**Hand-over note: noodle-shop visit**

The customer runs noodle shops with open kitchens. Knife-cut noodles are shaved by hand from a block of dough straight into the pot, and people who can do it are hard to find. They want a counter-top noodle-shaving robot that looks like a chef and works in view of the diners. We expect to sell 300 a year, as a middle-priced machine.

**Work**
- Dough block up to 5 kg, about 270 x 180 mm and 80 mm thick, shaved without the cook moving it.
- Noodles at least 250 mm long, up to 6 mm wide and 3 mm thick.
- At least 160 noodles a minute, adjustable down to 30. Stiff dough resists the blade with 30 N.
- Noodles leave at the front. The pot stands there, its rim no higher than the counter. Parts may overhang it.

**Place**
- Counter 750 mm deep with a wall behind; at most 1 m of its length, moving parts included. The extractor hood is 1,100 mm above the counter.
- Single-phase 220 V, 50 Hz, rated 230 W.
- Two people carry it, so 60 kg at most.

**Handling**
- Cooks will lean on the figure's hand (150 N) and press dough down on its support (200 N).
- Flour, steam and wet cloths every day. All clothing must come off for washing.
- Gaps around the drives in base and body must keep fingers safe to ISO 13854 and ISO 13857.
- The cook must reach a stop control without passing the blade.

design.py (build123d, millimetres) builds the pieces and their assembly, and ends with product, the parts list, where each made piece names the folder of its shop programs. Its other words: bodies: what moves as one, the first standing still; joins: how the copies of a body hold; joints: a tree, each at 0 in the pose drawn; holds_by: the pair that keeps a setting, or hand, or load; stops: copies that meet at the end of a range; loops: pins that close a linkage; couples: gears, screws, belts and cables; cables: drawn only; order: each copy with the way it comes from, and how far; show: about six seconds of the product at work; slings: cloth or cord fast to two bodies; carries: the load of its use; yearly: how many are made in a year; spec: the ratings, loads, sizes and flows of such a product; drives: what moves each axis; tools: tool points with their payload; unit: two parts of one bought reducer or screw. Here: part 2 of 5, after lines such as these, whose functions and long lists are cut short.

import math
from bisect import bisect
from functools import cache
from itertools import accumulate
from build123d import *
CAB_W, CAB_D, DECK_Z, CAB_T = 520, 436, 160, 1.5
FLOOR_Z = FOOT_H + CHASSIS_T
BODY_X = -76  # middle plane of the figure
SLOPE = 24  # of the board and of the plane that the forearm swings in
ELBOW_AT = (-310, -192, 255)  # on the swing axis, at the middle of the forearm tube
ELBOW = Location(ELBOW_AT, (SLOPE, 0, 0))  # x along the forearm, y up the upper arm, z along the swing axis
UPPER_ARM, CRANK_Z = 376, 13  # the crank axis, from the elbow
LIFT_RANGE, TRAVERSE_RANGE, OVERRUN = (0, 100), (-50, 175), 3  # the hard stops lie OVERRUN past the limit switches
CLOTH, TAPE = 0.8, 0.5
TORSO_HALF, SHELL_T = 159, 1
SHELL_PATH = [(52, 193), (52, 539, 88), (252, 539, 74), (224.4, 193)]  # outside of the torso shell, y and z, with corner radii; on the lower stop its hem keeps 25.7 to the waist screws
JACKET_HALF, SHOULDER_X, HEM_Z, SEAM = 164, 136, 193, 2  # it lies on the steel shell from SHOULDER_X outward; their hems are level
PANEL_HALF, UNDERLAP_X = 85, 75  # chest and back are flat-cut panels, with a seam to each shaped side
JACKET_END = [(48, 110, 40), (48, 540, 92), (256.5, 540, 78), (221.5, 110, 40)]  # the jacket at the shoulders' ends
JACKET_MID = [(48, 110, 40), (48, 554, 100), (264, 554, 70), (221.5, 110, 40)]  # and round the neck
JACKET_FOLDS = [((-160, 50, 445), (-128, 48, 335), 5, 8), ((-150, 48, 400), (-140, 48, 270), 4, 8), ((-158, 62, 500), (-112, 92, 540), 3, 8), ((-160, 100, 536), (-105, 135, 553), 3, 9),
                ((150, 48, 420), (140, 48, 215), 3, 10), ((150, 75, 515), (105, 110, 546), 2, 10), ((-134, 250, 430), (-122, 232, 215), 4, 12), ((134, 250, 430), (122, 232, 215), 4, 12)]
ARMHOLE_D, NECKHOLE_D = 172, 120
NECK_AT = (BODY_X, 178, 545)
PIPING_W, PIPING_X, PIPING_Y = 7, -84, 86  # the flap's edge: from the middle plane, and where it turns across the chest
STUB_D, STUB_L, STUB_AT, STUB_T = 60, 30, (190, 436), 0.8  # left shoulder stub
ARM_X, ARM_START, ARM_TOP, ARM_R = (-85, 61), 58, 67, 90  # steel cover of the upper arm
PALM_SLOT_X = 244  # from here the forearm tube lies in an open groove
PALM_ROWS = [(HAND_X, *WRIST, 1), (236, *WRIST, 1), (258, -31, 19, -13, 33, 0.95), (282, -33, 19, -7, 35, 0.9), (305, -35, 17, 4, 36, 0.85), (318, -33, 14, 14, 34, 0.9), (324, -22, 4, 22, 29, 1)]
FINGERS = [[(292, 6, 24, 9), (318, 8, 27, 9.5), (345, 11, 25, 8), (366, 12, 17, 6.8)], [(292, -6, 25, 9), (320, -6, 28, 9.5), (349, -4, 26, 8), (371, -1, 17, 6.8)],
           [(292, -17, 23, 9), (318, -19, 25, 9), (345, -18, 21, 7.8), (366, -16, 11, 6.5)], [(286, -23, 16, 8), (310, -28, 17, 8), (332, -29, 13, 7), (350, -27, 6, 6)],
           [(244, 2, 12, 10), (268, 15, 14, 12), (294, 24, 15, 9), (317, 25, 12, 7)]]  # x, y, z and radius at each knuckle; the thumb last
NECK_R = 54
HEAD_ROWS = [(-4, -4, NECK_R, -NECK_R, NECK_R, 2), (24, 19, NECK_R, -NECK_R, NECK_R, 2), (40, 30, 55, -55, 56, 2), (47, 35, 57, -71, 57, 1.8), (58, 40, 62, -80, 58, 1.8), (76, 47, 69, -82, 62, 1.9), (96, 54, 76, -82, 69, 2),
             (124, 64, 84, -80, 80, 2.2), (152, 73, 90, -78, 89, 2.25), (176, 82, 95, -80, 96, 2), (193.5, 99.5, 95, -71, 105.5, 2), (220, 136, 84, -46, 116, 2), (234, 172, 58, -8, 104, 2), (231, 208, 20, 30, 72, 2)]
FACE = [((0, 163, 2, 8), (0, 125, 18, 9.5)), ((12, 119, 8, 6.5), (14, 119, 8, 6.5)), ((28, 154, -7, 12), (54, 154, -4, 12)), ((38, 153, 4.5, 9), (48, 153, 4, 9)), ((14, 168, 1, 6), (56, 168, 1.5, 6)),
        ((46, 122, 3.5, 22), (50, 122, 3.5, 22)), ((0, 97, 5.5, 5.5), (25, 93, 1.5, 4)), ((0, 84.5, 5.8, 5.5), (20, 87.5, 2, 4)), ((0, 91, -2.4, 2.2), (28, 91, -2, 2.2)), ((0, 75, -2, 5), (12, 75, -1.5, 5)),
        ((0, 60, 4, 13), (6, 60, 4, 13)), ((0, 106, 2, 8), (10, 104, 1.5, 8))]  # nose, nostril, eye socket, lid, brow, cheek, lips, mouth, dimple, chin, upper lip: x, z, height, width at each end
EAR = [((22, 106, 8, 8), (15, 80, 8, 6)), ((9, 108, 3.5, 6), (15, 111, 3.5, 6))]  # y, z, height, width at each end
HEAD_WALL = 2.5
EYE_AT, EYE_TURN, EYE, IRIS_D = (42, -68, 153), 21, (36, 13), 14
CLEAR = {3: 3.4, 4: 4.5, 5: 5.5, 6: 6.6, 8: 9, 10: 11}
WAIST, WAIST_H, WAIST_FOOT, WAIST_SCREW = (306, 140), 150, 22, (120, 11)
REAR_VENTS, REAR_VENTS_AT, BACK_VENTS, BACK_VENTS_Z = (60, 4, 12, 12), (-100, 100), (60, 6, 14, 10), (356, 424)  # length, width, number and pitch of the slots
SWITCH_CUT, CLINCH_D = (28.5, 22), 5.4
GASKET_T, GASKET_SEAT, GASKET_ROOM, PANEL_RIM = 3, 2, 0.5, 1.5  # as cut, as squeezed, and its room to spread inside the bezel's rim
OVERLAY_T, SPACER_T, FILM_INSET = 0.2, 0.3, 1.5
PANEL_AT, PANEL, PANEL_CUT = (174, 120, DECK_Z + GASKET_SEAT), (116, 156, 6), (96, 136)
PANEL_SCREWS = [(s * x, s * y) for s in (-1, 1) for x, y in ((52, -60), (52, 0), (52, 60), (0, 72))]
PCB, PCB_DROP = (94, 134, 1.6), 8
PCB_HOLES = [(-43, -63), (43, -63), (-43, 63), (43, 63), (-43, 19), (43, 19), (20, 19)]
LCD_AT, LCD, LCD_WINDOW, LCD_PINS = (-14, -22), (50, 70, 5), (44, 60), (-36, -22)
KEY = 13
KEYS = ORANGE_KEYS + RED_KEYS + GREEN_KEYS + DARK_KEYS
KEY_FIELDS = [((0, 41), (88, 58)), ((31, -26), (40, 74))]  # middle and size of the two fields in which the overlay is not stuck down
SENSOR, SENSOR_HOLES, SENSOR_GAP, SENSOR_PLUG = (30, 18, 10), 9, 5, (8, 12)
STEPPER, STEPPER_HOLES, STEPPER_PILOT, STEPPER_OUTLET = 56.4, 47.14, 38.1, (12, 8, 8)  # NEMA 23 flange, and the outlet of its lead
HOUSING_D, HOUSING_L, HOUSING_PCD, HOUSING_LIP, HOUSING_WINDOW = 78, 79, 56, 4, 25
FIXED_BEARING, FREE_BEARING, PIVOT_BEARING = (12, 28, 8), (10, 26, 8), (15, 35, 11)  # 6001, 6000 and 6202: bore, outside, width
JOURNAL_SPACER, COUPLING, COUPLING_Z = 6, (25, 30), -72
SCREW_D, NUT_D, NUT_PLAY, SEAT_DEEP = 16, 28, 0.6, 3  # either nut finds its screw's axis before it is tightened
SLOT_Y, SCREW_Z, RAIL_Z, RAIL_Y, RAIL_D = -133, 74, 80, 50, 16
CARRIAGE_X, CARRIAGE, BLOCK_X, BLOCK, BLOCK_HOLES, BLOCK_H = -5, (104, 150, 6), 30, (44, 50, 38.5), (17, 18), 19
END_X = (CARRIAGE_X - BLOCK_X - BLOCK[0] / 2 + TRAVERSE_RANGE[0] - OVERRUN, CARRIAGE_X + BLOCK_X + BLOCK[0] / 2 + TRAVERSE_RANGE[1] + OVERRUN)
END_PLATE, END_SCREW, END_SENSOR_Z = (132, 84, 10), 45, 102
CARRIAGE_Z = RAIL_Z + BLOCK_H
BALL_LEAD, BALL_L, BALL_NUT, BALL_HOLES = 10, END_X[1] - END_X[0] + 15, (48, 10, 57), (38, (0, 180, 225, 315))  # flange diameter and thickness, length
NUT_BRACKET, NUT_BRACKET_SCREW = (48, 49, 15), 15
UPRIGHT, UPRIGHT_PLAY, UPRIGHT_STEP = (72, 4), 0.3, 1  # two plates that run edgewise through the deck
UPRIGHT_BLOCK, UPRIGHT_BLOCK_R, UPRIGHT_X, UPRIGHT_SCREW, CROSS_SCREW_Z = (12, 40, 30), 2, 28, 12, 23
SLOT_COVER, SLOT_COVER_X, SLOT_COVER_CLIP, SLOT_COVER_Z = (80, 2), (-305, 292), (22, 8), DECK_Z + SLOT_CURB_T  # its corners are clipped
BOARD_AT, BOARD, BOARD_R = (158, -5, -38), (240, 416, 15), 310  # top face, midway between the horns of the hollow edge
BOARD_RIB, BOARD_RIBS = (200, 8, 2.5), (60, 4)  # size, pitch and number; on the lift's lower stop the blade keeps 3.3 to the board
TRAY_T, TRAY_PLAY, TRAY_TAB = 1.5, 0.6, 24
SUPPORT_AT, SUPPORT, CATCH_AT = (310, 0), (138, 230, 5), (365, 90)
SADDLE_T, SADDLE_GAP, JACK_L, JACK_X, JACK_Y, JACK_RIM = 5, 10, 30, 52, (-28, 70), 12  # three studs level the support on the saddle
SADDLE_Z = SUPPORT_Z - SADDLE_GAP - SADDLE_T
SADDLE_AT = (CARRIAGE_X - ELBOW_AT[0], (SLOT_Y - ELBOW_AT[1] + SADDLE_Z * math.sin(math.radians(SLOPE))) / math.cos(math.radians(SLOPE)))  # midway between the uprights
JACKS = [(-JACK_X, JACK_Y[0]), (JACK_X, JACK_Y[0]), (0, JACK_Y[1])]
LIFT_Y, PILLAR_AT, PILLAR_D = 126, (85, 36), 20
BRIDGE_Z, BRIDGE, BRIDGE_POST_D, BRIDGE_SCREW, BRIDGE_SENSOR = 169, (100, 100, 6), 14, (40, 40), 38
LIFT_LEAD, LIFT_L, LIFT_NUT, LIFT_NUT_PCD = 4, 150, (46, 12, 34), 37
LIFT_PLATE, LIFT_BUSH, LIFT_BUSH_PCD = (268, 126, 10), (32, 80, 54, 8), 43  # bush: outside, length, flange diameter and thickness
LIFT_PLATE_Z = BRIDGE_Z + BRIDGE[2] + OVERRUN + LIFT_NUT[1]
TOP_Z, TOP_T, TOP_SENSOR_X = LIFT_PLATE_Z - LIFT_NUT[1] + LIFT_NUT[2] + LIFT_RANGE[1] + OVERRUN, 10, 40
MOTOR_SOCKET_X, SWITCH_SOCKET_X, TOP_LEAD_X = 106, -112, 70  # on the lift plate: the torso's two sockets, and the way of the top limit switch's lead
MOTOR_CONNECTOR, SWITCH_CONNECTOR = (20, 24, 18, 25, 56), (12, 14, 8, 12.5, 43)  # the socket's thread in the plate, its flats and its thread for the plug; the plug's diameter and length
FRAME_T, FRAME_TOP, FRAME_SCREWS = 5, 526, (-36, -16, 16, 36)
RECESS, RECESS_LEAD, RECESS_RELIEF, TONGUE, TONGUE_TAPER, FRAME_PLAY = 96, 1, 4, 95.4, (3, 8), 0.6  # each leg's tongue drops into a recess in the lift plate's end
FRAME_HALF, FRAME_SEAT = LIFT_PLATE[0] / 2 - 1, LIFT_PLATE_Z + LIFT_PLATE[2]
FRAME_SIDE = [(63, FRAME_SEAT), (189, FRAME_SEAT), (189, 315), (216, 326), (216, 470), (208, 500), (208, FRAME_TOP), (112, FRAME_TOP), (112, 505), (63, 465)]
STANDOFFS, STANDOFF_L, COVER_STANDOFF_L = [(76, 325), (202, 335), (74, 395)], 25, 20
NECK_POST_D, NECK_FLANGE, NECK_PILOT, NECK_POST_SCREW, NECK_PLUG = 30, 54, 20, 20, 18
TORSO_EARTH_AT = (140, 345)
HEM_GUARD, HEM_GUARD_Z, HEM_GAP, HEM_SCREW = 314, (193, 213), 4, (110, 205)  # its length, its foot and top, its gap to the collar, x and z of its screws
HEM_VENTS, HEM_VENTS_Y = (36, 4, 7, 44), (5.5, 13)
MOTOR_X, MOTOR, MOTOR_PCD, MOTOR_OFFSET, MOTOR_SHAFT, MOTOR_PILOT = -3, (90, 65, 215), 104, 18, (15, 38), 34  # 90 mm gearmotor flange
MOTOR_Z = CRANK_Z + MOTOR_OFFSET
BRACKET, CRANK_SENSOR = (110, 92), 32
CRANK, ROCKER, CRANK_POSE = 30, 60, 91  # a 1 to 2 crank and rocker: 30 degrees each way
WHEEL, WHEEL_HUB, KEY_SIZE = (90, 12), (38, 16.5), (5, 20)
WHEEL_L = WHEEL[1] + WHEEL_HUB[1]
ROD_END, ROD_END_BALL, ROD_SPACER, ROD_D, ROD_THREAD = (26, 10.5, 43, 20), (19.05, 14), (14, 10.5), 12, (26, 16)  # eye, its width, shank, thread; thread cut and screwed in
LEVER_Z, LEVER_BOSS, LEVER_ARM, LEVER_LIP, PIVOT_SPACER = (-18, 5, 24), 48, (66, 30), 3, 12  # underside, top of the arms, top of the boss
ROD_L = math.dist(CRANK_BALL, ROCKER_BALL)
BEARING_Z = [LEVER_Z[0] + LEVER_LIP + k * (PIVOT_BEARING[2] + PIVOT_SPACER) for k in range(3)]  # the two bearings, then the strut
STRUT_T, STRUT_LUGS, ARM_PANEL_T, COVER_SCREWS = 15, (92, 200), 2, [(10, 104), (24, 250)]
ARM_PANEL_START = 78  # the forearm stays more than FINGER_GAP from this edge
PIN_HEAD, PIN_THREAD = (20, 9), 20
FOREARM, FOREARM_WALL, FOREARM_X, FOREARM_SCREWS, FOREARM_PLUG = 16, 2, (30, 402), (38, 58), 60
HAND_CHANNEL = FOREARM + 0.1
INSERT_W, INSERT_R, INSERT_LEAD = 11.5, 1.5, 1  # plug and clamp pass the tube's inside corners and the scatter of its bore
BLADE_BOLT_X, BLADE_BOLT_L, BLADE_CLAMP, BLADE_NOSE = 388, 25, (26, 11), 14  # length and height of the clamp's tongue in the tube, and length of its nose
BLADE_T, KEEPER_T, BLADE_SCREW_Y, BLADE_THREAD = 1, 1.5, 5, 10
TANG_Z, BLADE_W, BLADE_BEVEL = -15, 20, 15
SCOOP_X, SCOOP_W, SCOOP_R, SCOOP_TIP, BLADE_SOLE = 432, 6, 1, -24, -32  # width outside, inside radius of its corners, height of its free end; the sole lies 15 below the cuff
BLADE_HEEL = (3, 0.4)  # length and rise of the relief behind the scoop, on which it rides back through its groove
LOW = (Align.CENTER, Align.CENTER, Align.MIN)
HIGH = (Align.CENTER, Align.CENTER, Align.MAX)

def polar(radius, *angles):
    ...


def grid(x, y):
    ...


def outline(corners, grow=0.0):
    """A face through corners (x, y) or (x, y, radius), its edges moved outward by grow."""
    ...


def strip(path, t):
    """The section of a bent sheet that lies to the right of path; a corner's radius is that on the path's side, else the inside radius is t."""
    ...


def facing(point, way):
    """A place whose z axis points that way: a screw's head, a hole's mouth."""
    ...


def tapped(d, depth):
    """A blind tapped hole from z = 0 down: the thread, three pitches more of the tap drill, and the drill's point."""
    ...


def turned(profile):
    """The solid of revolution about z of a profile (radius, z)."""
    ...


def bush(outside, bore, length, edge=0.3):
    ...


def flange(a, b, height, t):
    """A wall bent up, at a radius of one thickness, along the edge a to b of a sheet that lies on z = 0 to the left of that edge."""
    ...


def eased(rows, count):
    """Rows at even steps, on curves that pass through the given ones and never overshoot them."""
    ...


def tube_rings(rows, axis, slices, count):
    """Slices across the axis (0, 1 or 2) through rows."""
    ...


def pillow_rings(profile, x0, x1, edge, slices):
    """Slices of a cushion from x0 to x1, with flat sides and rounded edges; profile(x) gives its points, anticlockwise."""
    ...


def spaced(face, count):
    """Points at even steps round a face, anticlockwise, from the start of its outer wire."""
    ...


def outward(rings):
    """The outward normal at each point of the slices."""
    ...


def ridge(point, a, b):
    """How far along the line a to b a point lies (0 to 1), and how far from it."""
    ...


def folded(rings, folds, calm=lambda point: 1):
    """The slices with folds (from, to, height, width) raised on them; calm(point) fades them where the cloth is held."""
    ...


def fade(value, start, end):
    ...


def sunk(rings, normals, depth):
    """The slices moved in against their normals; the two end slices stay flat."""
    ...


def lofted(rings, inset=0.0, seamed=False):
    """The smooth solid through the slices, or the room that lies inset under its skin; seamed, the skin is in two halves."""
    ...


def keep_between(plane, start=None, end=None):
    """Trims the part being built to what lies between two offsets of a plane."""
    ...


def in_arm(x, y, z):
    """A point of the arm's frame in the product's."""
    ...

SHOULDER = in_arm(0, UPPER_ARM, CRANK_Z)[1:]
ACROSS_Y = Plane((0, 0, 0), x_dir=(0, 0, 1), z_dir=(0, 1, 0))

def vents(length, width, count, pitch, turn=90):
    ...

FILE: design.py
def panel_outline(inset=0):
    return outline([(x * PANEL[0] / 2, y * PANEL[1] / 2, 3) for x, y in ((-1, -1), (1, -1), (1, 1), (-1, 1))], -inset)


def make_panel_bezel():
    """Its rim comes down on the deck when the gasket is squeezed by a third."""
    with BuildPart() as bezel:
        with BuildSketch():
            add(panel_outline())
        extrude(amount=PANEL[2])
        chamfer(bezel.edges().group_by(Axis.Z)[-1], 1)
        with BuildSketch():
            add(panel_outline())
            add(panel_outline(PANEL_RIM), mode=Mode.SUBTRACT)
        extrude(amount=-GASKET_SEAT)
        with Locations(*PCB_HOLES):
            Cylinder(3.8, PCB_DROP, align=HIGH)
        with Locations(*[(x, y, -PCB_DROP) for x, y in PCB_HOLES], *PANEL_SCREWS):  # for M3 heat-set inserts
            Cylinder(2, 5, align=LOW, mode=Mode.SUBTRACT)
        with Locations(LCD_AT):
            Box(LCD[0] + 1, LCD[1] + 1, LCD[2] - 0.7, align=LOW, mode=Mode.SUBTRACT)
            Box(*LCD_WINDOW, PANEL[2], align=LOW, mode=Mode.SUBTRACT)
        with BuildSketch():
            with Locations(*KEYS):
                RectangleRounded(KEY + 1.2, KEY + 1.2, 2.6)
        extrude(amount=PANEL[2], mode=Mode.SUBTRACT)
    return bezel.part


def make_panel_spacer():
    """Holds the overlay clear of the caps, and leaves it free of glue over each field of keys and over the display."""
    with BuildPart() as spacer:
        with BuildSketch():
            add(panel_outline(FILM_INSET))
            for at, size in (*KEY_FIELDS, (LCD_AT, LCD_WINDOW)):
                with Locations(at):
                    RectangleRounded(*size, 2, mode=Mode.SUBTRACT)
        extrude(amount=SPACER_T)
    return spacer.part


def make_panel_overlay():
    """Plain polyester film on the spacer: the keypad wipes clean, and the keys are pressed through it."""
    with BuildPart() as overlay:
        with BuildSketch():
            add(panel_outline(FILM_INSET))
        extrude(amount=OVERLAY_T)
    return overlay.part


def make_panel_gasket():
    """Closed-cell EPDM sponge: about 300 N squeeze it, under 40 N a screw."""
    with BuildPart() as gasket:
        with BuildSketch():
            add(panel_outline(PANEL_RIM + GASKET_ROOM))
            RectangleRounded(*PANEL_CUT, 1, mode=Mode.SUBTRACT)
            with Locations(*PANEL_SCREWS):
                Circle(CLEAR[3] / 2, mode=Mode.SUBTRACT)
        extrude(amount=GASKET_T)
    return gasket.part


def make_controller_board():
    with BuildPart() as board:
        with BuildSketch():
            Rectangle(*PCB[:2])
            with Locations(*PCB_HOLES):
                Circle(1.6, mode=Mode.SUBTRACT)
            with Locations(SOCKETS["Feed"][0]):  # the feed socket's two thick pins
                with GridLocations(VH_PITCH, 0, 2, 1):
                    Circle(1.7 / 2, mode=Mode.SUBTRACT)
        extrude(amount=PCB[2])
    return board.part


# ================================================================ the screw drive of lift and traverse
HOUSING_SCREWS = polar(HOUSING_PCD / 2, 45, 135, 225, 315)
CIRCLIP_Z = -HOUSING_LIP - 2 * FIXED_BEARING[2]


def make_drive_housing():
    """Holds the screw's pair of fixed bearings and, on a NEMA 23 pilot, the stepper; the coupling is reached through the window, which faces a service panel."""
    r, seat, pilot, spigot = HOUSING_D / 2, FIXED_BEARING[1] / 2, STEPPER_PILOT / 2 + 0.05, FREE_BEARING[1] / 2 - 0.03
    with BuildPart() as housing:
        add(turned([(11, SEAT_DEEP), (spigot - 0.5, SEAT_DEEP), (spigot, SEAT_DEEP - 0.5), (spigot, 0), (r - 1, 0), (r, -1), (r, 1 - HOUSING_L), (r - 1, -HOUSING_L), (pilot + 0.5, -HOUSING_L), (pilot, 0.5 - HOUSING_L),
                    (pilot, CIRCLIP_Z - 5), (seat + 0.5, CIRCLIP_Z - 5), (seat, CIRCLIP_Z - 4.5), (seat, CIRCLIP_Z - 1.3), (seat + 0.7, CIRCLIP_Z - 1.3), (seat + 0.7, CIRCLIP_Z), (seat, CIRCLIP_Z),
                    (seat, -HOUSING_LIP), (11, -HOUSING_LIP)]))
        with Locations(*HOUSING_SCREWS, *[facing((x, y, -HOUSING_L), (0, 0, -1)) for x, y in grid(STEPPER_HOLES / 2, STEPPER_HOLES / 2)]):
            add(tapped(5, 13), mode=Mode.SUBTRACT)
        with Locations(facing((0, 0, COUPLING_Z + COUPLING[1] / 2), (0, 1, 0))):
            Cylinder(HOUSING_WINDOW / 2, r + 1, align=LOW, mode=Mode.SUBTRACT)
    return housing.part


def make_journal_spacer():
    return bush(16, FIXED_BEARING[0] + 0.2, JOURNAL_SPACER)


def guide_rod(d, length, thread):
    """Round bar, tapped in both ends."""
    with BuildPart(mode=Mode.PRIVATE) as rod:
        Cylinder(d / 2, length, align=LOW)
        chamfer(rod.edges().filter_by(GeomType.CIRCLE), 1)
        with Locations(facing((0, 0, 0), (0, 0, -1)), Pos(0, 0, length)):
            add(tapped(thread, 2 * thread + 2), mode=Mode.SUBTRACT)
    return rod.part


# ================================================================ traverse
RAIL_L = END_X[1] - END_X[0] + 2 * SEAT_DEEP
BLOCK_SCREWS = [(x + a, y + b) for x, y in grid(BLOCK_X, RAIL_Y) for a, b in grid(*BLOCK_HOLES)]
NUT_SCREWS = polar(BALL_HOLES[0] / 2, *BALL_HOLES[1])
UPRIGHT_H = in_arm(*SADDLE_AT, SADDLE_Z)[2] - CARRIAGE_Z - CARRIAGE[2]
UPRIGHT_FACES = (-UPRIGHT_BLOCK[1] / 2 - UPRIGHT_PLAY - UPRIGHT[1], UPRIGHT_BLOCK[1] / 2)


def make_rail():
    return guide_rod(RAIL_D, RAIL_L, 8)


def make_rail_plate():
    """Either end of the traverse: it takes the rails, and the drive housing or the floating bearing. Its foot is milled, and is the datum of its bores. The screw is on z, the inner face on top."""
    width, height, t = END_PLATE
    foot = FLOOR_Z - SCREW_Z
    with BuildPart() as plate:
        with BuildSketch():
            add(outline([(-width / 2, foot), (width / 2, foot), (width / 2, foot + height, 10), (-width / 2, foot + height, 10)]))
            for d, points in ((FREE_BEARING[1], [(0, 0)]), (CLEAR[5], HOUSING_SCREWS), (CLEAR[8], [(s * RAIL_Y, RAIL_Z - SCREW_Z) for s in (-1, 1)]), (3, [(s * SENSOR_HOLES, END_SENSOR_Z - SCREW_Z) for s in (-1, 1)])):
                with Locations(*points):
                    Circle(d / 2, mode=Mode.SUBTRACT)
        extrude(amount=-t)
        with Locations(*[(s * RAIL_Y, RAIL_Z - SCREW_Z) for s in (-1, 1)]):
            Cylinder(RAIL_D / 2 + 0.025, SEAT_DEEP, align=HIGH, mode=Mode.SUBTRACT)
        with Locations(*[facing((x, foot, -t / 2), (0, -1, 0)) for x in (-END_SCREW, 0, END_SCREW)]):
            add(tapped(5, 12), mode=Mode.SUBTRACT)
    return plate.part


def make_carriage():
    """The floors of the two notches are what the limit switches see."""
    notch = BLOCK_X + BLOCK[0] / 2 + OVERRUN - SENSOR[2] - SENSOR_GAP
    with BuildPart() as plate:
        with BuildSketch():
            RectangleRounded(*CARRIAGE[:2], 3)
            with Locations(*[(s * (notch + 20), 0) for s in (-1, 1)]):
                RectangleRounded(40, SENSOR[0] + 16, 4, mode=Mode.SUBTRACT)
            with Locations(*grid(UPRIGHT_X, UPRIGHT_SCREW), *[(-NUT_BRACKET[2] / 2, s * NUT_BRACKET_SCREW) for s in (-1, 1)], *BLOCK_SCREWS):
                Circle(CLEAR[5] / 2, mode=Mode.SUBTRACT)
        extrude(amount=CARRIAGE[2])
    return plate.part


def make_nut_bracket():
    """Its top is milled square to the face that the nut's flange bears on; the nut floats in the bore until its screws are tightened."""
    width, height, t = NUT_BRACKET
    top = CARRIAGE_Z - SCREW_Z
    with BuildPart() as bracket:
        with BuildSketch():
            add(outline([(-width / 2, top - height, 6), (width / 2, top - height, 6), (width / 2, top), (-width / 2, top)]))
            Circle((NUT_D + NUT_PLAY) / 2, mode=Mode.SUBTRACT)
            with Locations(*NUT_SCREWS):
                Circle(5 / 2, mode=Mode.SUBTRACT)
        extrude(amount=t)
        with Locations(*[facing((s * NUT_BRACKET_SCREW, top, t / 2), (0, 1, 0)) for s in (-1, 1)]):
            add(tapped(5, 12), mode=Mode.SUBTRACT)
    return bracket.part


def make_upright_block():
    """Screwed on the carriage; the uprights go down on either side of it, over its round edges."""
    with BuildPart() as block:
        with BuildSketch(Plane.YZ):
            RectangleRounded(*UPRIGHT_BLOCK[1:], UPRIGHT_BLOCK_R, align=(Align.CENTER, Align.MIN))
        extrude(amount=UPRIGHT_BLOCK[0] / 2, both=True)
        with Locations(facing((0, 0, CROSS_SCREW_Z), (0, 1, 0))):
            Hole(CLEAR[5] / 2)
        with Locations(*[facing((0, s * UPRIGHT_SCREW, 0), (0, 0, -1)) for s in (-1, 1)]):
            add(tapped(5, 12), mode=Mode.SUBTRACT)
    return block.part


def upright_plate(front, hole):
    """Stands on the carriage with its front face at that y, and is welded under the saddle; the slot cover lies on its shoulders."""
    foot, shoulder, top = UPRIGHT[0] / 2, SLOT_COVER_Z - CARRIAGE_Z - CARRIAGE[2], UPRIGHT_H + front * math.tan(math.radians(SLOPE))
    side = [(foot - 1, 0), (foot, 1), (foot, shoulder), (foot - UPRIGHT_STEP, shoulder), (foot - UPRIGHT_STEP, top)]
    with BuildPart(mode=Mode.PRIVATE) as upright:
        with BuildSketch(Plane.XZ.offset(-front)):
            Polygon(*side, *[(-x, z) for x, z in side[::-1]], align=None)
            with Locations(*[(s * UPRIGHT_X, CROSS_SCREW_Z) for s in (-1, 1)]):
                Circle(hole / 2, mode=Mode.SUBTRACT)
        extrude(amount=-UPRIGHT[1])
    return upright.part


def make_upright():
    return upright_plate(UPRIGHT_FACES[0], CLEAR[5])


def make_rear_upright():
    """Tapped for the two cross screws, which are turned through the front window."""
    return upright_plate(UPRIGHT_FACES[1], 5)


def make_saddle():
    """Joins the uprights. A nut above and below it on each jack stud sets the board parallel to the blade's swing: a sixth of a turn is 0.2 mm."""
    x, front, back = JACK_X + JACK_RIM, JACK_Y[0] - JACK_RIM, JACK_Y[1] + JACK_RIM
    with BuildPart() as saddle:
        with BuildSketch():
            add(outline([(-x, front, 8), (x, front, 8), (x, 0, 8), (JACK_RIM, back, 8), (-JACK_RIM, back, 8), (-x, 0, 8)]))
            with Locations(*JACKS):
                Circle(CLEAR[8] / 2, mode=Mode.SUBTRACT)
        extrude(amount=SADDLE_T)
    return saddle.part


def make_board_support():
    with BuildPart() as support:
        with BuildSketch():
            RectangleRounded(*SUPPORT[:2], 12)
            for d, points in ((CLEAR[5], [CATCH_AT]), (8, [(SADDLE_AT[0] + x, SADDLE_AT[1] + y) for x, y in JACKS])):
                with Locations(*[(x - SUPPORT_AT[0], y - SUPPORT_AT[1]) for x, y in points]):
                    Circle(d / 2, mode=Mode.SUBTRACT)
        extrude(amount=SUPPORT[2])
    return support.part


# ================================================================ board and tray
BOARD_BOW = BOARD_R - math.sqrt(BOARD_R ** 2 - BOARD[1] ** 2 / 4)
CATCH, CATCH_PILOT = (CATCH_AT[0] - BOARD_AT[0], CATCH_AT[1] - BOARD_AT[1]), 12


def make_dough_board():
    """A crescent whose long edges bow the same way as the blade's arc, but more tightly. It is milled from 18 mm plywood, with ribs that hold the dough on the slope."""
    width, half = BOARD[0], BOARD[1] / 2
    with BuildPart() as board:
        with BuildSketch():
            with BuildLine():
                for x in (0, width):
                    ThreePointArc((x, -half), (x + BOARD_BOW, 0), (x, half))
                for y in (-half, half):
                    Line((0, y), (width, y))
            make_face()
        extrude(amount=-BOARD[2])
        chamfer(board.edges().group_by(Axis.Z)[0], 1.2)
        with Locations((*CATCH, -BOARD[2])):  # pilot hole for the catch's insert
            Cylinder(4, CATCH_PILOT, align=LOW, mode=Mode.SUBTRACT)
        with Locations((BOARD_BOW + width / 2, 0)):
            with GridLocations(0, BOARD_RIBS[0], 1, BOARD_RIBS[1]):
                Box(*BOARD_RIB, align=LOW)
    return board.part


def make_tray():
    """Lips along both ends and round the four corners locate the board."""
    width, half, inset = BOARD[0], BOARD[1] / 2, TRAY_T - TRAY_PLAY
    end = math.degrees(math.asin(half / BOARD_R))

    def tab(x, side, hollow):
        """The edge of a corner lip: a tangent to the board's edge."""
        angle = side * (end - math.degrees((TRAY_TAB / 2 + (36 if hollow else 5)) / BOARD_R))
        (c, s), radius = polar(1, angle)[0], BOARD_R + (inset - 0.3 if hollow else -inset)
        return [(x + BOARD_BOW - BOARD_R + radius * c - k * s * TRAY_TAB / 2, radius * s + k * c * TRAY_TAB / 2) for k in ((1, -1) if hollow else (-1, 1))]

    lips = [[(9, inset - half), (width - 3, inset - half)], tab(width, -1, False), tab(width, 1, False), [(width - 3, half - inset), (9, half - inset)], tab(0, 1, True), tab(0, -1, True)]
    with BuildPart() as tray:
        with BuildSketch():
            with BuildLine():
                Polyline(*lips[2], *lips[3], *lips[4])
                ThreePointArc(lips[4][1], (BOARD_BOW + 8, 0), lips[5][0])
                Polyline(*lips[5], *lips[0], *lips[1])
                ThreePointArc(lips[1][1], (width + BOARD_BOW - 8, 0), lips[2][0])
            make_face()
            with Locations(CATCH):
                Circle(CLEAR[5] / 2, mode=Mode.SUBTRACT)
        extrude(amount=TRAY_T)
        for a, b in lips:
            add(flange(a, b, TRAY_T + BOARD[2], TRAY_T))
    return tray.part


def make_slot_cover():
    """A soft strip that the uprights draw along the curb. It keeps flour out of the slits over the whole travel, and its ends give way to a knock; they are drawn flat."""
    (x0, x1), half, (run, cut) = [x - CARRIAGE_X for x in SLOT_COVER_X], SLOT_COVER[0] / 2, SLOT_COVER_CLIP
    with BuildPart() as cover:
        with BuildSketch():
            side = [(x0, cut - half, 2), (x0 + run, -half, 2), (x1 - run, -half, 2), (x1, cut - half, 2)]
            add(outline(side + [(x, -y, r) for x, y, r in side[::-1]]))
            with Locations(*[(0, y + UPRIGHT[1] / 2) for y in UPRIGHT_FACES]):
                Rectangle(UPRIGHT[0] - 2 * UPRIGHT_STEP + 0.6, UPRIGHT[1] + 0.6, mode=Mode.SUBTRACT)
        extrude(amount=SLOT_COVER[1])
    return cover.part


# ================================================================ lift
PILLAR_L = TOP_Z - FLOOR_Z + 2 * SEAT_DEEP
BUSH_SCREWS = [(x + a, y + b) for x, y in grid(*PILLAR_AT) for a, b in polar(LIFT_BUSH_PCD / 2, 45, 135, 225, 315)]
RECESS_X = (FRAME_T - FRAME_HALF, FRAME_HALF - FRAME_T - FRAME_PLAY)  # the right leg is the datum; the left one is drawn in by its screws
LIFT_NUT_SCREWS = polar(LIFT_NUT_PCD / 2, 45, 135, 225, 315)


def make_pillar():
    return guide_rod(PILLAR_D, PILLAR_L, 10)


def make_bridge_post():
    return guide_rod(BRIDGE_POST_D, BRIDGE_Z - FLOOR_Z + 2 * SEAT_DEEP, 6)


def make_lift_bridge():
    """Sits on four posts, with the lift's drive housing and stepper hung under it; seats and bore keep the screw on its axis."""
    with BuildPart() as bridge:
        with BuildSketch():
            RectangleRounded(*BRIDGE[:2], 8)
            for d, points in ((FREE_BEARING[1], [(0, 0)]), (CLEAR[5], HOUSING_SCREWS), (CLEAR[6], grid(*BRIDGE_SCREW)), (3, [(s * SENSOR_HOLES, -BRIDGE_SENSOR) for s in (-1, 1)])):
                with Locations(*points):
                    Circle(d / 2, mode=Mode.SUBTRACT)
        extrude(amount=BRIDGE[2])
        with Locations(*grid(*BRIDGE_SCREW)):
            Cylinder(BRIDGE_POST_D / 2 + 0.025, SEAT_DEEP, align=LOW, mode=Mode.SUBTRACT)
    return bridge.part


def frame_screws(xs):
    """Places at the lift plate's two ends, looking outward."""
    return [facing((x, y, LIFT_PLATE[2] / 2), (math.copysign(1, x), 0, 0)) for x in xs for y in FRAME_SCREWS]


def make_lift_plate():
    """The torso's frame stands on its four corners."""
    with BuildPart() as plate:
        with BuildSketch():
            Rectangle(*LIFT_PLATE[:2])
            with Locations(*[(x + math.copysign(FRAME_T, x), 0) for x in RECESS_X]):
                Rectangle(2 * FRAME_T, RECESS, mode=Mode.SUBTRACT)
            for d, points in ((LIFT_BUSH[0] + 0.02, grid(*PILLAR_AT)), (5, BUSH_SCREWS), (NUT_D + NUT_PLAY, [(0, 0)]), (CLEAR[5], LIFT_NUT_SCREWS), (MOTOR_CONNECTOR[0], [(MOTOR_SOCKET_X, 0)]),
                              (SWITCH_CONNECTOR[0], [(SWITCH_SOCKET_X, 0)]), (10, [(TOP_LEAD_X, 0)]), (RECESS_RELIEF, [(x, s * RECESS / 2) for x in RECESS_X for s in (-1, 1)])):
                with Locations(*points):
                    Circle(d / 2, mode=Mode.SUBTRACT)
        extrude(amount=LIFT_PLATE[2])
        with BuildSketch(Plane.XZ):  # lead-in for the legs
            with Locations(*[(x, LIFT_PLATE[2]) for x in RECESS_X]):
                RegularPolygon(RECESS_LEAD, 4)
        extrude(amount=RECESS / 2, both=True, mode=Mode.SUBTRACT)
        with Locations(*frame_screws(RECESS_X)):
            add(tapped(5, 13), mode=Mode.SUBTRACT)
    return plate.part


def make_top_plate():
    """Ties the four pillars together, and holds the lift screw's floating bearing."""
    x, y = PILLAR_AT[0] + 16, PILLAR_AT[1] + 16
    with BuildPart() as plate:
        with BuildSketch():
            side = [(x, -y, 15), (x, y, 15), (x - 32, y, 15), (x - 44, 24, 10)]
            add(outline([(x - 44, -24, 10), (x - 32, -y, 15), *side, *[(-a, b, r) for a, b, r in side[::-1]], (32 - x, -y, 15), (44 - x, -24, 10)]))
            with Locations((MOTOR_SOCKET_X, 0)):  # the motor's plug rises through it
                Circle(MOTOR_CONNECTOR[3] / 2 + 4, mode=Mode.SUBTRACT)
            for d, points in ((FREE_BEARING[1], [(0, 0)]), (CLEAR[10], grid(*PILLAR_AT)), (3, [(TOP_SENSOR_X + s * SENSOR_HOLES, 0) for s in (-1, 1)])):
                with Locations(*points):
                    Circle(d / 2, mode=Mode.SUBTRACT)
        extrude(amount=TOP_T)
        with Locations(*grid(*PILLAR_AT)):
            Cylinder(PILLAR_D / 2 + 0.025, SEAT_DEEP, align=LOW, mode=Mode.SUBTRACT)
    return plate.part


# ================================================================ torso
MOTOR_AT = in_arm(0, UPPER_ARM, MOTOR_Z)[1:]
FRAME_X = BODY_X - FRAME_HALF - ELBOW_AT[0]  # the frame's right leg, in the arm's frame


def make_frame_leg():
    """Two legs and the top are welded into an arch over the lift; the gearmotor goes in through the windows.
    The arch stands on its shoulders while its eight screws go in, and lifts off when they are out."""
    half, (inset, run) = TONGUE / 2, TONGUE_TAPER
    side = [(half - inset, LIFT_PLATE_Z - run), (half, LIFT_PLATE_Z), (half, FRAME_SEAT)]
    with BuildPart() as leg:
        with BuildSketch(Plane.YZ):
            Polygon(*FRAME_SIDE, align=None)
            with Locations((LIFT_Y, 0)):
                Polygon(*side, *[(-y, z) for y, z in side[::-1]], align=None)
            with Locations(MOTOR_AT):
                RectangleRounded(MOTOR[0] + 3, MOTOR[0] + 3, 8, rotation=SLOPE, mode=Mode.SUBTRACT)
            with Locations(*[(LIFT_Y + y, LIFT_PLATE_Z + LIFT_PLATE[2] / 2) for y in FRAME_SCREWS]):
                Circle(CLEAR[5] / 2, mode=Mode.SUBTRACT)
            with Locations(*STANDOFFS, TORSO_EARTH_AT):
                Circle(5 / 2, mode=Mode.SUBTRACT)
        extrude(amount=FRAME_T)
    return leg.part


def make_frame_top():
    back, front = [y for y, z in FRAME_SIDE if z == FRAME_TOP]
    with BuildPart() as top:
        with BuildSketch():
            with Locations((0, (back + front) / 2 - NECK_AT[1])):
                Rectangle(2 * (FRAME_HALF - FRAME_T), back - front)
            Circle(NECK_PILOT / 2, mode=Mode.SUBTRACT)
            with Locations(*[(s * NECK_POST_SCREW, 0) for s in (-1, 1)]):
                Circle(CLEAR[6] / 2, mode=Mode.SUBTRACT)
        extrude(amount=-FRAME_T)
    return top.part


def make_neck_post():
    foot, r, pilot, spigot = FRAME_TOP - NECK_AT[2], NECK_FLANGE / 2, NECK_PILOT / 2 - 0.15, NECK_POST_D / 2
    with BuildPart() as post:
        add(turned([(0, foot - 4), (pilot - 0.5, foot - 4), (pilot, foot - 3.5), (pilot, foot), (r - 0.5, foot), (r, foot + 0.5), (r, -1), (r - 1, 0), (spigot, 0), (spigot, NECK_PLUG), (spigot - 2, NECK_PLUG + 2), (0, NECK_PLUG + 2)]))
        with Locations(*[facing((s * NECK_POST_SCREW, 0, foot), (0, 0, -1)) for s in (-1, 1)]):
            add(tapped(6, 13), mode=Mode.SUBTRACT)
        with Locations(facing((0, spigot, NECK_PLUG / 2), (0, 1, 0))):
            add(tapped(5, 14), mode=Mode.SUBTRACT)
    return post.part


def on_back(x, z):
    """A place on the outside of the shell's back, looking outward."""
    hem, back = Vector(x, *SHELL_PATH[-1]), Vector(0, *SHELL_PATH[-2][:2]) - Vector(0, *SHELL_PATH[-1])
    return Location(Plane(hem + back * ((z - hem.Z) / back.Z), x_dir=(1, 0, 0), z_dir=back.cross(Vector(1, 0, 0))))


HEM_SCREWS = [on_back(s * HEM_SCREW[0], HEM_SCREW[1]) for s in (-1, 0, 1)]

def make_torso_wrapper():
    """Chest, shoulders and back, rolled from one sheet; air that enters at the waist leaves by the slots behind the gearmotor."""
    with BuildPart() as wrapper:
        with BuildSketch(Plane.YZ):
            add(strip(SHELL_PATH, SHELL_T))
        extrude(amount=TORSO_HALF, both=True)
        with Locations((0, NECK_AT[1], FRAME_TOP)):
            Hole(NECK_FLANGE / 2 + 1.5)
        with BuildSketch(*[on_back(0, z) for z in BACK_VENTS_Z]):
            add(vents(*BACK_VENTS))
        extrude(amount=2 * SHELL_T, both=True, mode=Mode.SUBTRACT)
        with Locations(*HEM_SCREWS):
            Cylinder(CLEAR[4] / 2, 4 * SHELL_T, mode=Mode.SUBTRACT)
    return wrapper.part


def make_hem_guard():
    """Closes the gap between the shell's back and the waist collar over the whole lift; it goes in from below once the shell is on."""
    foot, top = [tuple((on_back(0, z) * Pos(0, 0, -SHELL_T)).position)[1:] for z in HEM_GUARD_Z]
    edge = LIFT_Y + WAIST[1] / 2 + HEM_GAP
    with BuildPart() as guard:
        with BuildSketch(Plane.YZ):
            add(strip([top, foot, (edge, foot[1])], CAB_T))
        extrude(amount=HEM_GUARD / 2, both=True)
        with BuildSketch(Plane.XY.offset(foot[1])):  # the torso's cooling air
            with Locations(*[(0, edge + y) for y in HEM_VENTS_Y]):
                add(vents(*HEM_VENTS, turn=0))
        extrude(amount=CAB_T, mode=Mode.SUBTRACT)
        with Locations(*HEM_SCREWS):
            Cylinder(CLINCH_D / 2, 2 * (SHELL_T + CAB_T), align=HIGH, mode=Mode.SUBTRACT)
    return guard.part


def torso_side(play):
    with BuildSketch(mode=Mode.PRIVATE) as side:
        add(outline(SHELL_PATH, -SHELL_T - play))
        with Locations(*STANDOFFS):
            Circle(CLEAR[5] / 2, mode=Mode.SUBTRACT)
    return side.sketch


def make_torso_side_left():
    with BuildPart() as side:
        with BuildSketch(Plane.YZ):
            add(torso_side(0))
        extrude(amount=SHELL_T)
    return side.part


def make_torso_side_right():
    """Slotted from the back, so that it slides on round the shoulder bracket."""
    low, front, high = [in_arm(0, UPPER_ARM + a * (BRACKET[0] / 2 + 2), MOTOR_Z + b * (BRACKET[1] / 2 + 3))[1:] for a, b in ((-1, -1), (-1, 1), (1, 1))]
    with BuildPart() as side:
        with BuildSketch(Plane.YZ):
            add(torso_side(0.4))
            add(outline([(CAB_D, low[1]), (*low, 3), (*front, 3), (*high, 3), (CAB_D, high[1])]), mode=Mode.SUBTRACT)
            Rectangle(2 * (SHELL_PATH[-1][0] - 2 * SHELL_T), 2 * NECK_AT[2], mode=Mode.INTERSECT)  # the wrapper's hem passes down over it
        extrude(amount=SHELL_T)
    return side.part


def make_shoulder_stub():
    """A spun cup that fills out the empty left sleeve."""
    r = STUB_D / 2
    with BuildPart() as stub:
        with BuildSketch(Plane.XZ):
            add(strip([(0, STUB_L), (r, STUB_L, 10), (r, 0)], STUB_T))
        revolve(axis=Axis.Z)
    return stub.part


# ================================================================ upper arm, in the arm's frame
MOTOR_SCREWS = [(UPPER_ARM + y, MOTOR_Z + z) for y, z in polar(MOTOR_PCD / 2, 45, 135, 225, 315)]
STRUT_Z = BEARING_Z[2]


def make_shoulder_bracket():
    near, far = UPPER_ARM - BRACKET[0] / 2, UPPER_ARM + BRACKET[0] / 2
    with BuildPart() as bracket:
        with BuildSketch(Plane.XY.offset(MOTOR_Z)):
            add(strip([(FRAME_X, near), (MOTOR_X - FRAME_T, near), (MOTOR_X - FRAME_T, far), (FRAME_X, far)], FRAME_T))
        extrude(amount=BRACKET[1] / 2, both=True)
        with BuildSketch(Plane.YZ.offset(MOTOR_X)):
            for d, points in ((MOTOR_PILOT + 0.2, [(UPPER_ARM, CRANK_Z)]), (CLEAR[6], MOTOR_SCREWS), (3, [(UPPER_ARM + s * SENSOR_HOLES, CRANK_Z + CRANK_SENSOR) for s in (-1, 1)])):
                with Locations(*points):
                    Circle(d / 2)
        extrude(amount=-FRAME_T, mode=Mode.SUBTRACT)
    return bracket.part


def make_arm_strut():
    """Runs from the shoulder bracket to the elbow; two lugs are welded to the arm's inner panel."""
    root, lug, (a, b) = UPPER_ARM - BRACKET[0] / 2, ARM_X[1] - ARM_PANEL_T, STRUT_LUGS
    with BuildPart() as strut:
        with BuildSketch():
            add(outline([(-21, -20, 18), (20, -20, 18), (27, a - 12, 8), (lug, a - 12), (lug, a + 12), (30, a + 12, 8), (39, b - 12, 8), (lug, b - 12), (lug, b + 12), (42, b + 12, 8), (52, root), (10, root)]))
            Circle(PIVOT_BEARING[0] / 2, mode=Mode.SUBTRACT)
            with Locations(*COVER_SCREWS):
                Circle(5 / 2, mode=Mode.SUBTRACT)
        extrude(amount=STRUT_T)
    return strut.part


def make_arm_wrapper():
    with BuildPart() as wrapper:
        with BuildSketch(Plane.YZ.offset(ARM_X[0])):
            add(arm_outline())
            add(arm_outline(-SHELL_T, ARM_START - 1), mode=Mode.SUBTRACT)
        extrude(amount=ARM_X[1] - ARM_X[0])
        with Locations(*[(x, y, ARM_TOP) for x, y in COVER_SCREWS]):
            Cylinder(CLEAR[5] / 2, 2 * SHELL_T, align=HIGH, mode=Mode.SUBTRACT)
    return wrapper.part


def make_arm_side_outer():
    with BuildPart() as side:
        with BuildSketch(Plane.YZ):
            add(arm_outline(-SHELL_T))
        extrude(amount=SHELL_T)
    return side.part


def make_arm_side_inner():
    """Welded round the shoulder bracket, it stiffens the strut and shuts the crank in; two holes let the torso's side screws through."""
    behind = [(ELBOW.inverse() * Pos(0, *at)).position for at in STANDOFFS[::2]]
    with BuildPart() as side:
        with BuildSketch(Plane.YZ):
            add(arm_outline(-SHELL_T - 0.5, ARM_PANEL_START))
            with Locations((UPPER_ARM, MOTOR_Z - BRACKET[1] / 2)):
                Rectangle(BRACKET[0] + 0.6, 2 * ARM_R, align=(Align.CENTER, Align.MIN), mode=Mode.SUBTRACT)
            with Locations(*[(at.Y, at.Z) for at in behind]):
                Circle(11 / 2, mode=Mode.SUBTRACT)
        extrude(amount=ARM_PANEL_T)
    return side.part


KEYWAY_TOP = MOTOR_SHAFT[0] / 2 + 2.3  # DIN 6885 keyway for a 15 shaft
SET_SCREW_Z = WHEEL[1] + WHEEL_HUB[1] / 2


def make_crank_wheel():
    """The eccentric: keyed to the gearmotor, its crank pin on +x and its keyway opposite."""
    r, hub, bore = WHEEL[0] / 2, WHEEL_HUB[0] / 2, MOTOR_SHAFT[0] / 2
    with BuildPart() as wheel:
        add(turned([(bore + 0.5, 0), (r - 1, 0), (r, 1), (r, WHEEL[1] - 1), (r - 1, WHEEL[1]), (hub, WHEEL[1]), (hub, WHEEL_L - 1), (hub - 1, WHEEL_L), (bore + 0.5, WHEEL_L), (bore, WHEEL_L - 0.5), (bore, 0.5)]))
        Box(KEYWAY_TOP, KEY_SIZE[0], WHEEL_L, align=(Align.MAX, Align.CENTER, Align.MIN), mode=Mode.SUBTRACT)
        with Locations((CRANK, 0)):
            Hole(10 / 2)
        with Locations(facing((0, 0, SET_SCREW_Z), (-1, 0, 0))):
            Cylinder(6 / 2, hub + 1, align=LOW, mode=Mode.SUBTRACT)
    return wheel.part


def make_rod_spacer():
    return bush(ROD_SPACER[0], 10.2, ROD_SPACER[1])


ROD_BAR = ROD_L - 2 * (ROD_END[2] - ROD_THREAD[1])


def make_connecting_rod():
    """M10 at both ends; half turns of a rod end centre the stroke."""
    half = [(0, 0), (4, 0), (5, 1), (5, ROD_THREAD[0]), (3.9, ROD_THREAD[0]), (3.9, ROD_THREAD[0] + 3), (ROD_D / 2 - 0.5, ROD_THREAD[0] + 3), (ROD_D / 2, ROD_THREAD[0] + 3.5)]
    return turned(half + [(r, ROD_BAR - z) for r, z in half[::-1]])


PIN_SHANK = STRUT_Z + STRUT_T - BEARING_Z[0] - 1


def make_pivot_pin():
    """Its head bears on the lower inner ring; the nut draws rings, spacers and strut into one stack."""
    r, head, end = PIVOT_BEARING[0] / 2 - 0.005, PIN_HEAD[0] / 2, PIN_SHANK + PIN_THREAD + 1
    with BuildPart() as pin:
        add(turned([(0, -PIN_HEAD[1]), (head - 0.5, -PIN_HEAD[1]), (head, 0.5 - PIN_HEAD[1]), (head, 0), (r, 0), (r, PIN_SHANK - 0.5), (r - 0.5, PIN_SHANK), (4.7, PIN_SHANK), (4.7, PIN_SHANK + 3), (6, PIN_SHANK + 3),
                    (6, end - 1.2), (4.8, end), (0, end)]))
        with Locations(*[(s * (17 / 2 + 5), 0, -PIN_HEAD[1]) for s in (-1, 1)]):  # flats for a 17 spanner
            Box(10, PIN_HEAD[0], PIN_HEAD[1] - 3, align=LOW, mode=Mode.SUBTRACT)
    return pin.part


def make_inner_spacer():
    return bush(20, PIVOT_BEARING[0] + 0.2, PIVOT_SPACER)


def make_outer_spacer():
    return bush(PIVOT_BEARING[1] - 0.15, 30, PIVOT_SPACER)


LEVER_GROOVE = BEARING_Z[1] + PIVOT_BEARING[2]


def lever_outline():
    with BuildSketch(mode=Mode.PRIVATE) as plan:
        Circle(LEVER_BOSS / 2)
        with Locations((-ROCKER, 0)):
            Circle(LEVER_ARM[1] / 2)
        add(outline([(-ROCKER, -LEVER_ARM[1] / 2), (LEVER_ARM[0], -LEVER_ARM[1] / 2, 3), (LEVER_ARM[0], LEVER_ARM[1] / 2, 3), (-ROCKER, LEVER_ARM[1] / 2)]))
        fillet([v for v in plan.vertices() if abs(math.hypot(v.X, v.Y) - LEVER_BOSS / 2) < 1e-3], 10)
    return plan.sketch


def lever_channel():
    """Takes the forearm tube; it runs out of the lever's end."""
    half = FOREARM / 2 + 0.05
    return outline([(FOREARM_X[0] - 3.5, -half, 3.5), (LEVER_ARM[0] + 10, -half), (LEVER_ARM[0] + 10, half), (FOREARM_X[0] - 3.5, half, 3.5)])


def make_elbow_lever():
    """The rocker: one end takes the rod, the other the forearm tube."""
    seat = PIVOT_BEARING[1] / 2
    with BuildPart() as lever:
        with BuildSketch(Plane.XY.offset(LEVER_Z[0])):
            add(lever_outline())
        extrude(amount=LEVER_Z[1] - LEVER_Z[0])
        with Locations((0, 0, LEVER_Z[1])):
            Cylinder(LEVER_BOSS / 2, LEVER_Z[2] - LEVER_Z[1], align=LOW)
        add(turned([(0, LEVER_Z[0]), (seat - 3, LEVER_Z[0]), (seat - 3, BEARING_Z[0]), (seat, BEARING_Z[0]), (seat, LEVER_GROOVE), (seat + 1, LEVER_GROOVE), (seat + 1, LEVER_GROOVE + 1.6), (seat, LEVER_GROOVE + 1.6),
                    (seat, LEVER_Z[2] - 0.5), (seat + 0.5, LEVER_Z[2]), (0, LEVER_Z[2])]), mode=Mode.SUBTRACT)
        with BuildSketch(Plane.XY.offset(-FOREARM / 2)):
            add(lever_channel())
        extrude(amount=FOREARM, mode=Mode.SUBTRACT)
        with Locations((-ROCKER, 0)):
            Hole(10 / 2)
        with Locations(*[(x, 0) for x in FOREARM_SCREWS]):
            Hole(CLEAR[6] / 2)
    return lever.part


# ================================================================ forearm and blade
def make_forearm_tube():
    with BuildPart() as tube:
        with BuildSketch(Plane.YZ.offset(FOREARM_X[0])):
            RectangleRounded(FOREARM, FOREARM, FOREARM_WALL)
            Rectangle(FOREARM - 2 * FOREARM_WALL, FOREARM - 2 * FOREARM_WALL, mode=Mode.SUBTRACT)
        extrude(amount=FOREARM_X[1] - FOREARM_X[0])
        with Locations(*[(x, 0) for x in FOREARM_SCREWS]):
            Hole(CLEAR[6] / 2)
        with Locations((BLADE_BOLT_X, 0)):
            Cylinder(CLEAR[6] / 2, FOREARM, align=LOW, mode=Mode.SUBTRACT)
    return tube.part


def tube_insert(length, height):
    """Bar along x with round edges, and a lead-in at the end that enters the tube."""
    with BuildPart(mode=Mode.PRIVATE) as bar:
        with BuildSketch(Plane.YZ):
            RectangleRounded(INSERT_W, height, INSERT_R)
        extrude(amount=length)
        chamfer(bar.edges().group_by(Axis.X)[-1 if length > 0 else 0], INSERT_LEAD)
    return bar.part


def make_forearm_plug():
    """Welded into the tube's root, so that the screws clamp solid metal."""
    with BuildPart() as plug:
        add(tube_insert(FOREARM_PLUG, INSERT_W))
        with Locations(*[(x - FOREARM_X[0], 0) for x in FOREARM_SCREWS]):
            Hole(CLEAR[6] / 2)
    return plug.part


BLADE_SCREWS = [(FOREARM_X[1] + BLADE_NOSE / 2, s * BLADE_SCREW_Y) for s in (-1, 1)]
CLAMP_Z = FOREARM / 2 - FOREARM_WALL - BLADE_CLAMP[1] / 2  # middle of the tongue, which the lock nut draws up against the tube's top wall


def clamp_nose():
    """Seen from the end: round above, and flat underneath over the blade's whole width."""
    with BuildSketch(mode=Mode.PRIVATE) as nose:
        Circle(BLADE_W / 2)
        Rectangle(BLADE_W, -TANG_Z, align=(Align.CENTER, Align.MAX))
    return nose.sketch


def make_blade_clamp():
    """The blade's shank. The blade bolt passes through the tube's wall and its tongue, so that it cannot leave even when the bolt is slack."""
    with BuildPart() as clamp:
        with BuildSketch(Plane.YZ.offset(FOREARM_X[1])):
            add(clamp_nose())
        extrude(amount=BLADE_NOSE)
        with Locations((FOREARM_X[1], 0, CLAMP_Z)):
            add(tube_insert(-BLADE_CLAMP[0], BLADE_CLAMP[1]))
        with Locations((BLADE_BOLT_X, 0)):
            Cylinder(6 / 2, FOREARM, mode=Mode.SUBTRACT)
        with Locations(*[facing((*at, TANG_Z), (0, 0, -1)) for at in BLADE_SCREWS]):
            add(tapped(4, BLADE_THREAD), mode=Mode.SUBTRACT)
    return clamp.part


def make_blade_keeper():
    """Two screws through it and the tang press the tang's whole face on the clamp."""
    with BuildPart() as keeper:
        with BuildSketch():
            RectangleRounded(BLADE_NOSE, BLADE_W, 1)
            with GridLocations(0, 2 * BLADE_SCREW_Y, 1, 2):
                Circle(CLEAR[4] / 2, mode=Mode.SUBTRACT)
        extrude(amount=KEEPER_T)
    return keeper.part


HONE = [(BLADE_W / 2, BLADE_T - 0.02), (BLADE_W / 2 - (BLADE_T + 0.08) / math.tan(math.radians(BLADE_BEVEL)), -0.1)]  # how far in front of the blade's middle, and outside the scoop's inner face


def scoop_path(top):
    """The scoop's inner face: down from top, across the floor and up again."""
    half, floor = SCOOP_W / 2 - BLADE_T, BLADE_SOLE + BLADE_T
    return [(SCOOP_X - half, top), (SCOOP_X - half, floor, SCOOP_R), (SCOOP_X + half, floor, SCOOP_R), (SCOOP_X + half, top)]


def blade_blank():
    """The formed strip, before it is honed; it has one width from tang to tip but for the heel behind the scoop, and no neck."""
    with BuildPart(mode=Mode.PRIVATE) as blank:
        with BuildSketch(Plane.XZ):
            add(strip([(FOREARM_X[1], TANG_Z), (*scoop_path(TANG_Z)[0], 3 * BLADE_T), *scoop_path(SCOOP_TIP)[1:]], BLADE_T))
        extrude(amount=BLADE_W / 2, both=True)
        with Locations(*[(*at, TANG_Z) for at in BLADE_SCREWS]):
            Cylinder(CLEAR[4] / 2, BLADE_T, align=HIGH, mode=Mode.SUBTRACT)
        for run, t in ((0, BLADE_T), (BLADE_HEEL[0], BLADE_T - BLADE_HEEL[1])):  # the heel, ground thinner from outside
            with BuildSketch(Plane.XZ.offset(-BLADE_W / 2 - run)):
                add(strip(scoop_path(SCOOP_TIP), t))
        loft(ruled=True)
    return blank.part


def make_blade():
    """A square channel as wide outside as the noodle, honed from inside along its floor and both walls, and relieved outside at its heel."""
    with BuildPart() as blade:
        add(blade_blank())
        for front, grow in HONE:
            with BuildSketch(Plane.XZ.offset(front)):
                add(outline(scoop_path(SCOOP_TIP + 1), grow))
        loft(ruled=True, mode=Mode.SUBTRACT)
    return blade.part


# ================================================================ the figure: head, hand and clothes
def bumps(features, point):
    """The height that the ridges (across, up, height and width at each end) add at a point."""
    total = 0
    for a, b in features:
        t, far = ridge(point, a[:2], b[:2])
        total += (a[2] + (b[2] - a[2]) * t) * math.exp(-(far / (a[3] + (b[3] - a[3]) * t)) ** 2)
    return total


@cache
def head_rings(features=True):
    """Slices of the head, closer together over the face."""
    rows = eased(HEAD_ROWS, 156)
    rows = [r for k, r in enumerate(rows) if k in (0, 155) or k % (1 if 72 < r[0] < 130 else 2 if 34 < r[0] < 184 else 4) == 0 and k < 153]
    count, rings = 96, []
    for face_z, nape_z, half, face, nape, full in rows:
        ring = []
        for k in range(count):
            turn = 2 * math.pi * k / count
            s, c = math.sin(turn + 0.55 * math.sin(turn)), math.cos(turn + 0.55 * math.sin(turn))
            reach = (abs(s) ** full + abs(c) ** full) ** (-1 / full) if c < 0 else 1
            x, y = half * s * reach, (face + nape) / 2 + (nape - face) / 2 * c * reach
            z = face_z + (nape_z - face_z) * (y - face) / (nape - face)
            if features:
                x, y = x + math.copysign(bumps(EAR, (y, z)), x), y - bumps(FACE, (abs(x), z)) * fade(-c, 0, 0.3) * fade(z, 176, 168) * fade(z, 30, 44)
            ring.append(Vector(x, y, z))
        rings.append(ring)
    return rings


def almond(grow=0):
    with BuildSketch(mode=Mode.PRIVATE) as shape:
        with BuildLine():
            for side in (1, -1):
                ThreePointArc((-EYE[0] / 2 - 2 * grow, 0), (0, side * EYE[1] / 2 + (side > 0) * grow), (EYE[0] / 2 + 2 * grow, 0))
        make_face()
    return shape.sketch


EYES = [Location((s * EYE_AT[0], *EYE_AT[1:]), (0, 0, s * EYE_TURN)) * Location((0, 0, 0), (90, 0, 0)) for s in (-1, 1)]
EYE_DEEP, LASH = 2.4, 2.2


def eye_seat(grow):
    """A flat seat whose rim flares enough to leave the mould."""
    with BuildPart(mode=Mode.PRIVATE) as seat:
        for z, flare in ((-EYE_DEEP - grow, grow / 2), (6, 6 + grow)):
            with BuildSketch(Plane.XY.offset(z)):
                with Locations((0, LASH / 2)):
                    Ellipse(EYE[0] / 2 + 2 * LASH + 0.3 + flare, EYE[1] / 2 + LASH / 2 + 0.3 + flare)
        loft(ruled=True)
    return seat.part


def head_form(wall=0):
    """The head as a solid with a long neck, or the room that a wall leaves in it."""
    rings = head_rings()
    if wall:
        rings = sunk(rings, [[(n + m) / (1 + n.dot(m)) for n, m in zip(*pair)] for pair in zip(outward(rings), outward(head_rings(False)))], wall)
    with BuildPart(mode=Mode.PRIVATE) as form:
        add(lofted(rings))
        with Locations(*EYES):
            add(eye_seat(wall), mode=Mode.SUBTRACT)
    return form.part


def make_head():
    """A vinyl mannequin head, cut open at the neck."""
    with BuildPart() as head:
        add(head_form())
        keep_between(Plane.XY, 0)
        add(head_form(HEAD_WALL), mode=Mode.SUBTRACT)
        with Locations(Location((0, 0, NECK_PLUG / 2), (-90, 0, 0))):  # under the collar
            Cylinder(CLEAR[5] / 2, 2 * NECK_R, align=LOW, mode=Mode.SUBTRACT)
    return head.part


def make_neck_plug():
    """Glued into the neck, it sits on the neck post."""
    with BuildPart() as plug:
        with BuildSketch():
            Circle(NECK_R - HEAD_WALL - 0.15)
            Circle(NECK_POST_D / 2 + 0.2, mode=Mode.SUBTRACT)
        extrude(amount=NECK_PLUG)
        with Locations(Location((0, 0, NECK_PLUG / 2), (-90, 0, 0))):
            Cylinder(CLEAR[5] / 2, NECK_R, align=LOW, mode=Mode.SUBTRACT)
    return plug.part


def eyeball():
    with BuildPart(mode=Mode.PRIVATE) as ball:
        with BuildSketch(Plane.XY.offset(-EYE_DEEP)):
            add(almond())
        extrude(amount=EYE_DEEP + 2)
        with Locations(Location((0, 0, -59), (90, 0, 0))):
            Sphere(60, mode=Mode.INTERSECT)
    return ball.part


def make_eye():
    with BuildPart() as eye:
        add(eyeball())
        with Locations((0, 0, -1)):
            Cylinder(IRIS_D / 2, 5, align=LOW, mode=Mode.SUBTRACT)
    return eye.part


def make_iris():
    with BuildPart() as iris:
        add(eyeball())
        with Locations((0, 0, -1)):
            Cylinder(IRIS_D / 2, 5, align=LOW, mode=Mode.INTERSECT)
    return iris.part


def make_eyelash():
    with BuildPart() as lash:
        with BuildSketch(Plane.XY.offset(-EYE_DEEP)):
            add(almond(LASH))
            add(almond(), mode=Mode.SUBTRACT)
            Rectangle(2 * EYE[0], EYE[1], align=(Align.CENTER, Align.MIN), mode=Mode.INTERSECT)
        extrude(amount=EYE_DEEP + 4)
        with Locations(Location((0, 0, -76.5), (90, 0, 0))):
            Sphere(80, mode=Mode.INTERSECT)
    return lash.part


def finger(knuckles):
    x, y, z, r = knuckles[-1]
    rows = eased(knuckles, 9) + [(x + r * s, y, z - 0.3 * r * s, r * c) for c, s in polar(1, 30, 55, 75)]
    return lofted([[Vector(x, y + p, z + q) for p, q in polar(r, *range(0, 360, 30))] for x, y, z, r in rows])


def hand_form():
    with BuildPart(mode=Mode.PRIVATE) as form:
        add(lofted(tube_rings(PALM_ROWS, 0, 18, 28)))
        for knuckles in FINGERS:
            add(finger(knuckles))
        with Locations((PALM_SLOT_X, 0, 0)):
            Box(100, HAND_CHANNEL, 30, align=(Align.MIN, Align.CENTER, Align.MAX), mode=Mode.SUBTRACT)
    return form.part


def make_hand():
    """Self-skinning foam; it is glued on the forearm tube, which leaves it under the fingers."""
    with BuildPart() as hand:
        add(hand_form())
        Box(2 * FOREARM_X[1], HAND_CHANNEL, HAND_CHANNEL, mode=Mode.SUBTRACT)
    return hand.part


@cache
def jacket_rings():
    end, middle = spaced(outline(JACKET_END), 96), spaced(outline(JACKET_MID), 96)
    rings = pillow_rings(lambda x: [p + (q - p) * fade(abs(x), SHOULDER_X, PANEL_HALF) for p, q in zip(end, middle)], -JACKET_HALF, JACKET_HALF, 7, 26)
    return folded(rings, JACKET_FOLDS, lambda p: fade(abs(p[0]), JACKET_HALF - 2, JACKET_HALF - 16))


@cache
def jacket_form(inset, past=0):
    """The jacket as a solid, with a short turn-up at each armhole."""
    with BuildPart(mode=Mode.PRIVATE) as form:
        add(lofted(jacket_rings(), inset))
        for side, at, d in ((-1, SHOULDER, ARMHOLE_D), (1, STUB_AT, STUB_D + 8)):
            with Locations(Location((side * (JACKET_HALF + SEAM + past), *at), (0, side * 90, 0))):
                Cylinder(d / 2 + CLOTH - inset, 30 + past, align=HIGH)
    return form.part


@cache
def jacket_side(side):
    with BuildPart(mode=Mode.PRIVATE) as cloth:
        add(jacket_form(0))
        keep_between(Plane((0, 0, 0), z_dir=(side, 0, 0)), PANEL_HALF)
        keep_between(Plane.XY, HEM_Z)
        add(jacket_form(CLOTH, 10), mode=Mode.SUBTRACT)
    return cloth.part


def make_jacket_left_side():
    return jacket_side(1)


def make_jacket_right_front():
    """Its seam to the right back is sewn over the shoulder, and closed by hook-and-loop tape below the arm; the tape is left out."""
    with BuildPart() as panel:
        add(jacket_side(-1))
        keep_between(ACROSS_Y, end=NECK_AT[1])
    return panel.part


def make_jacket_right_back():
    with BuildPart() as panel:
        add(jacket_side(-1))
        keep_between(ACROSS_Y, start=NECK_AT[1])
    return panel.part


def jacket_panel(lift, back=False):
    """Flat cloth that runs from the hem to the shoulder seam, its face lift outside the jacket's; the neckline is cut square to the cloth."""
    with BuildPart(mode=Mode.PRIVATE) as panel:
        with BuildSketch(Plane.YZ):
            add(outline(JACKET_MID, lift))
            add(outline(JACKET_MID, lift - TAPE), mode=Mode.SUBTRACT)
        extrude(amount=PANEL_HALF + (PIPING_W if lift > 0 else 0), both=True)
        keep_between(Plane.XY, HEM_Z)
        split(bisect_by=ACROSS_Y.offset(NECK_AT[1]), keep=Keep.TOP if back else Keep.BOTTOM)
        with Locations(Location((0, NECK_AT[1], JACKET_MID[1][1]), (-35 if back else 10, 0, 0))):
            Cylinder(NECKHOLE_D / 2, NECKHOLE_D / 2, mode=Mode.SUBTRACT)
    return panel.part
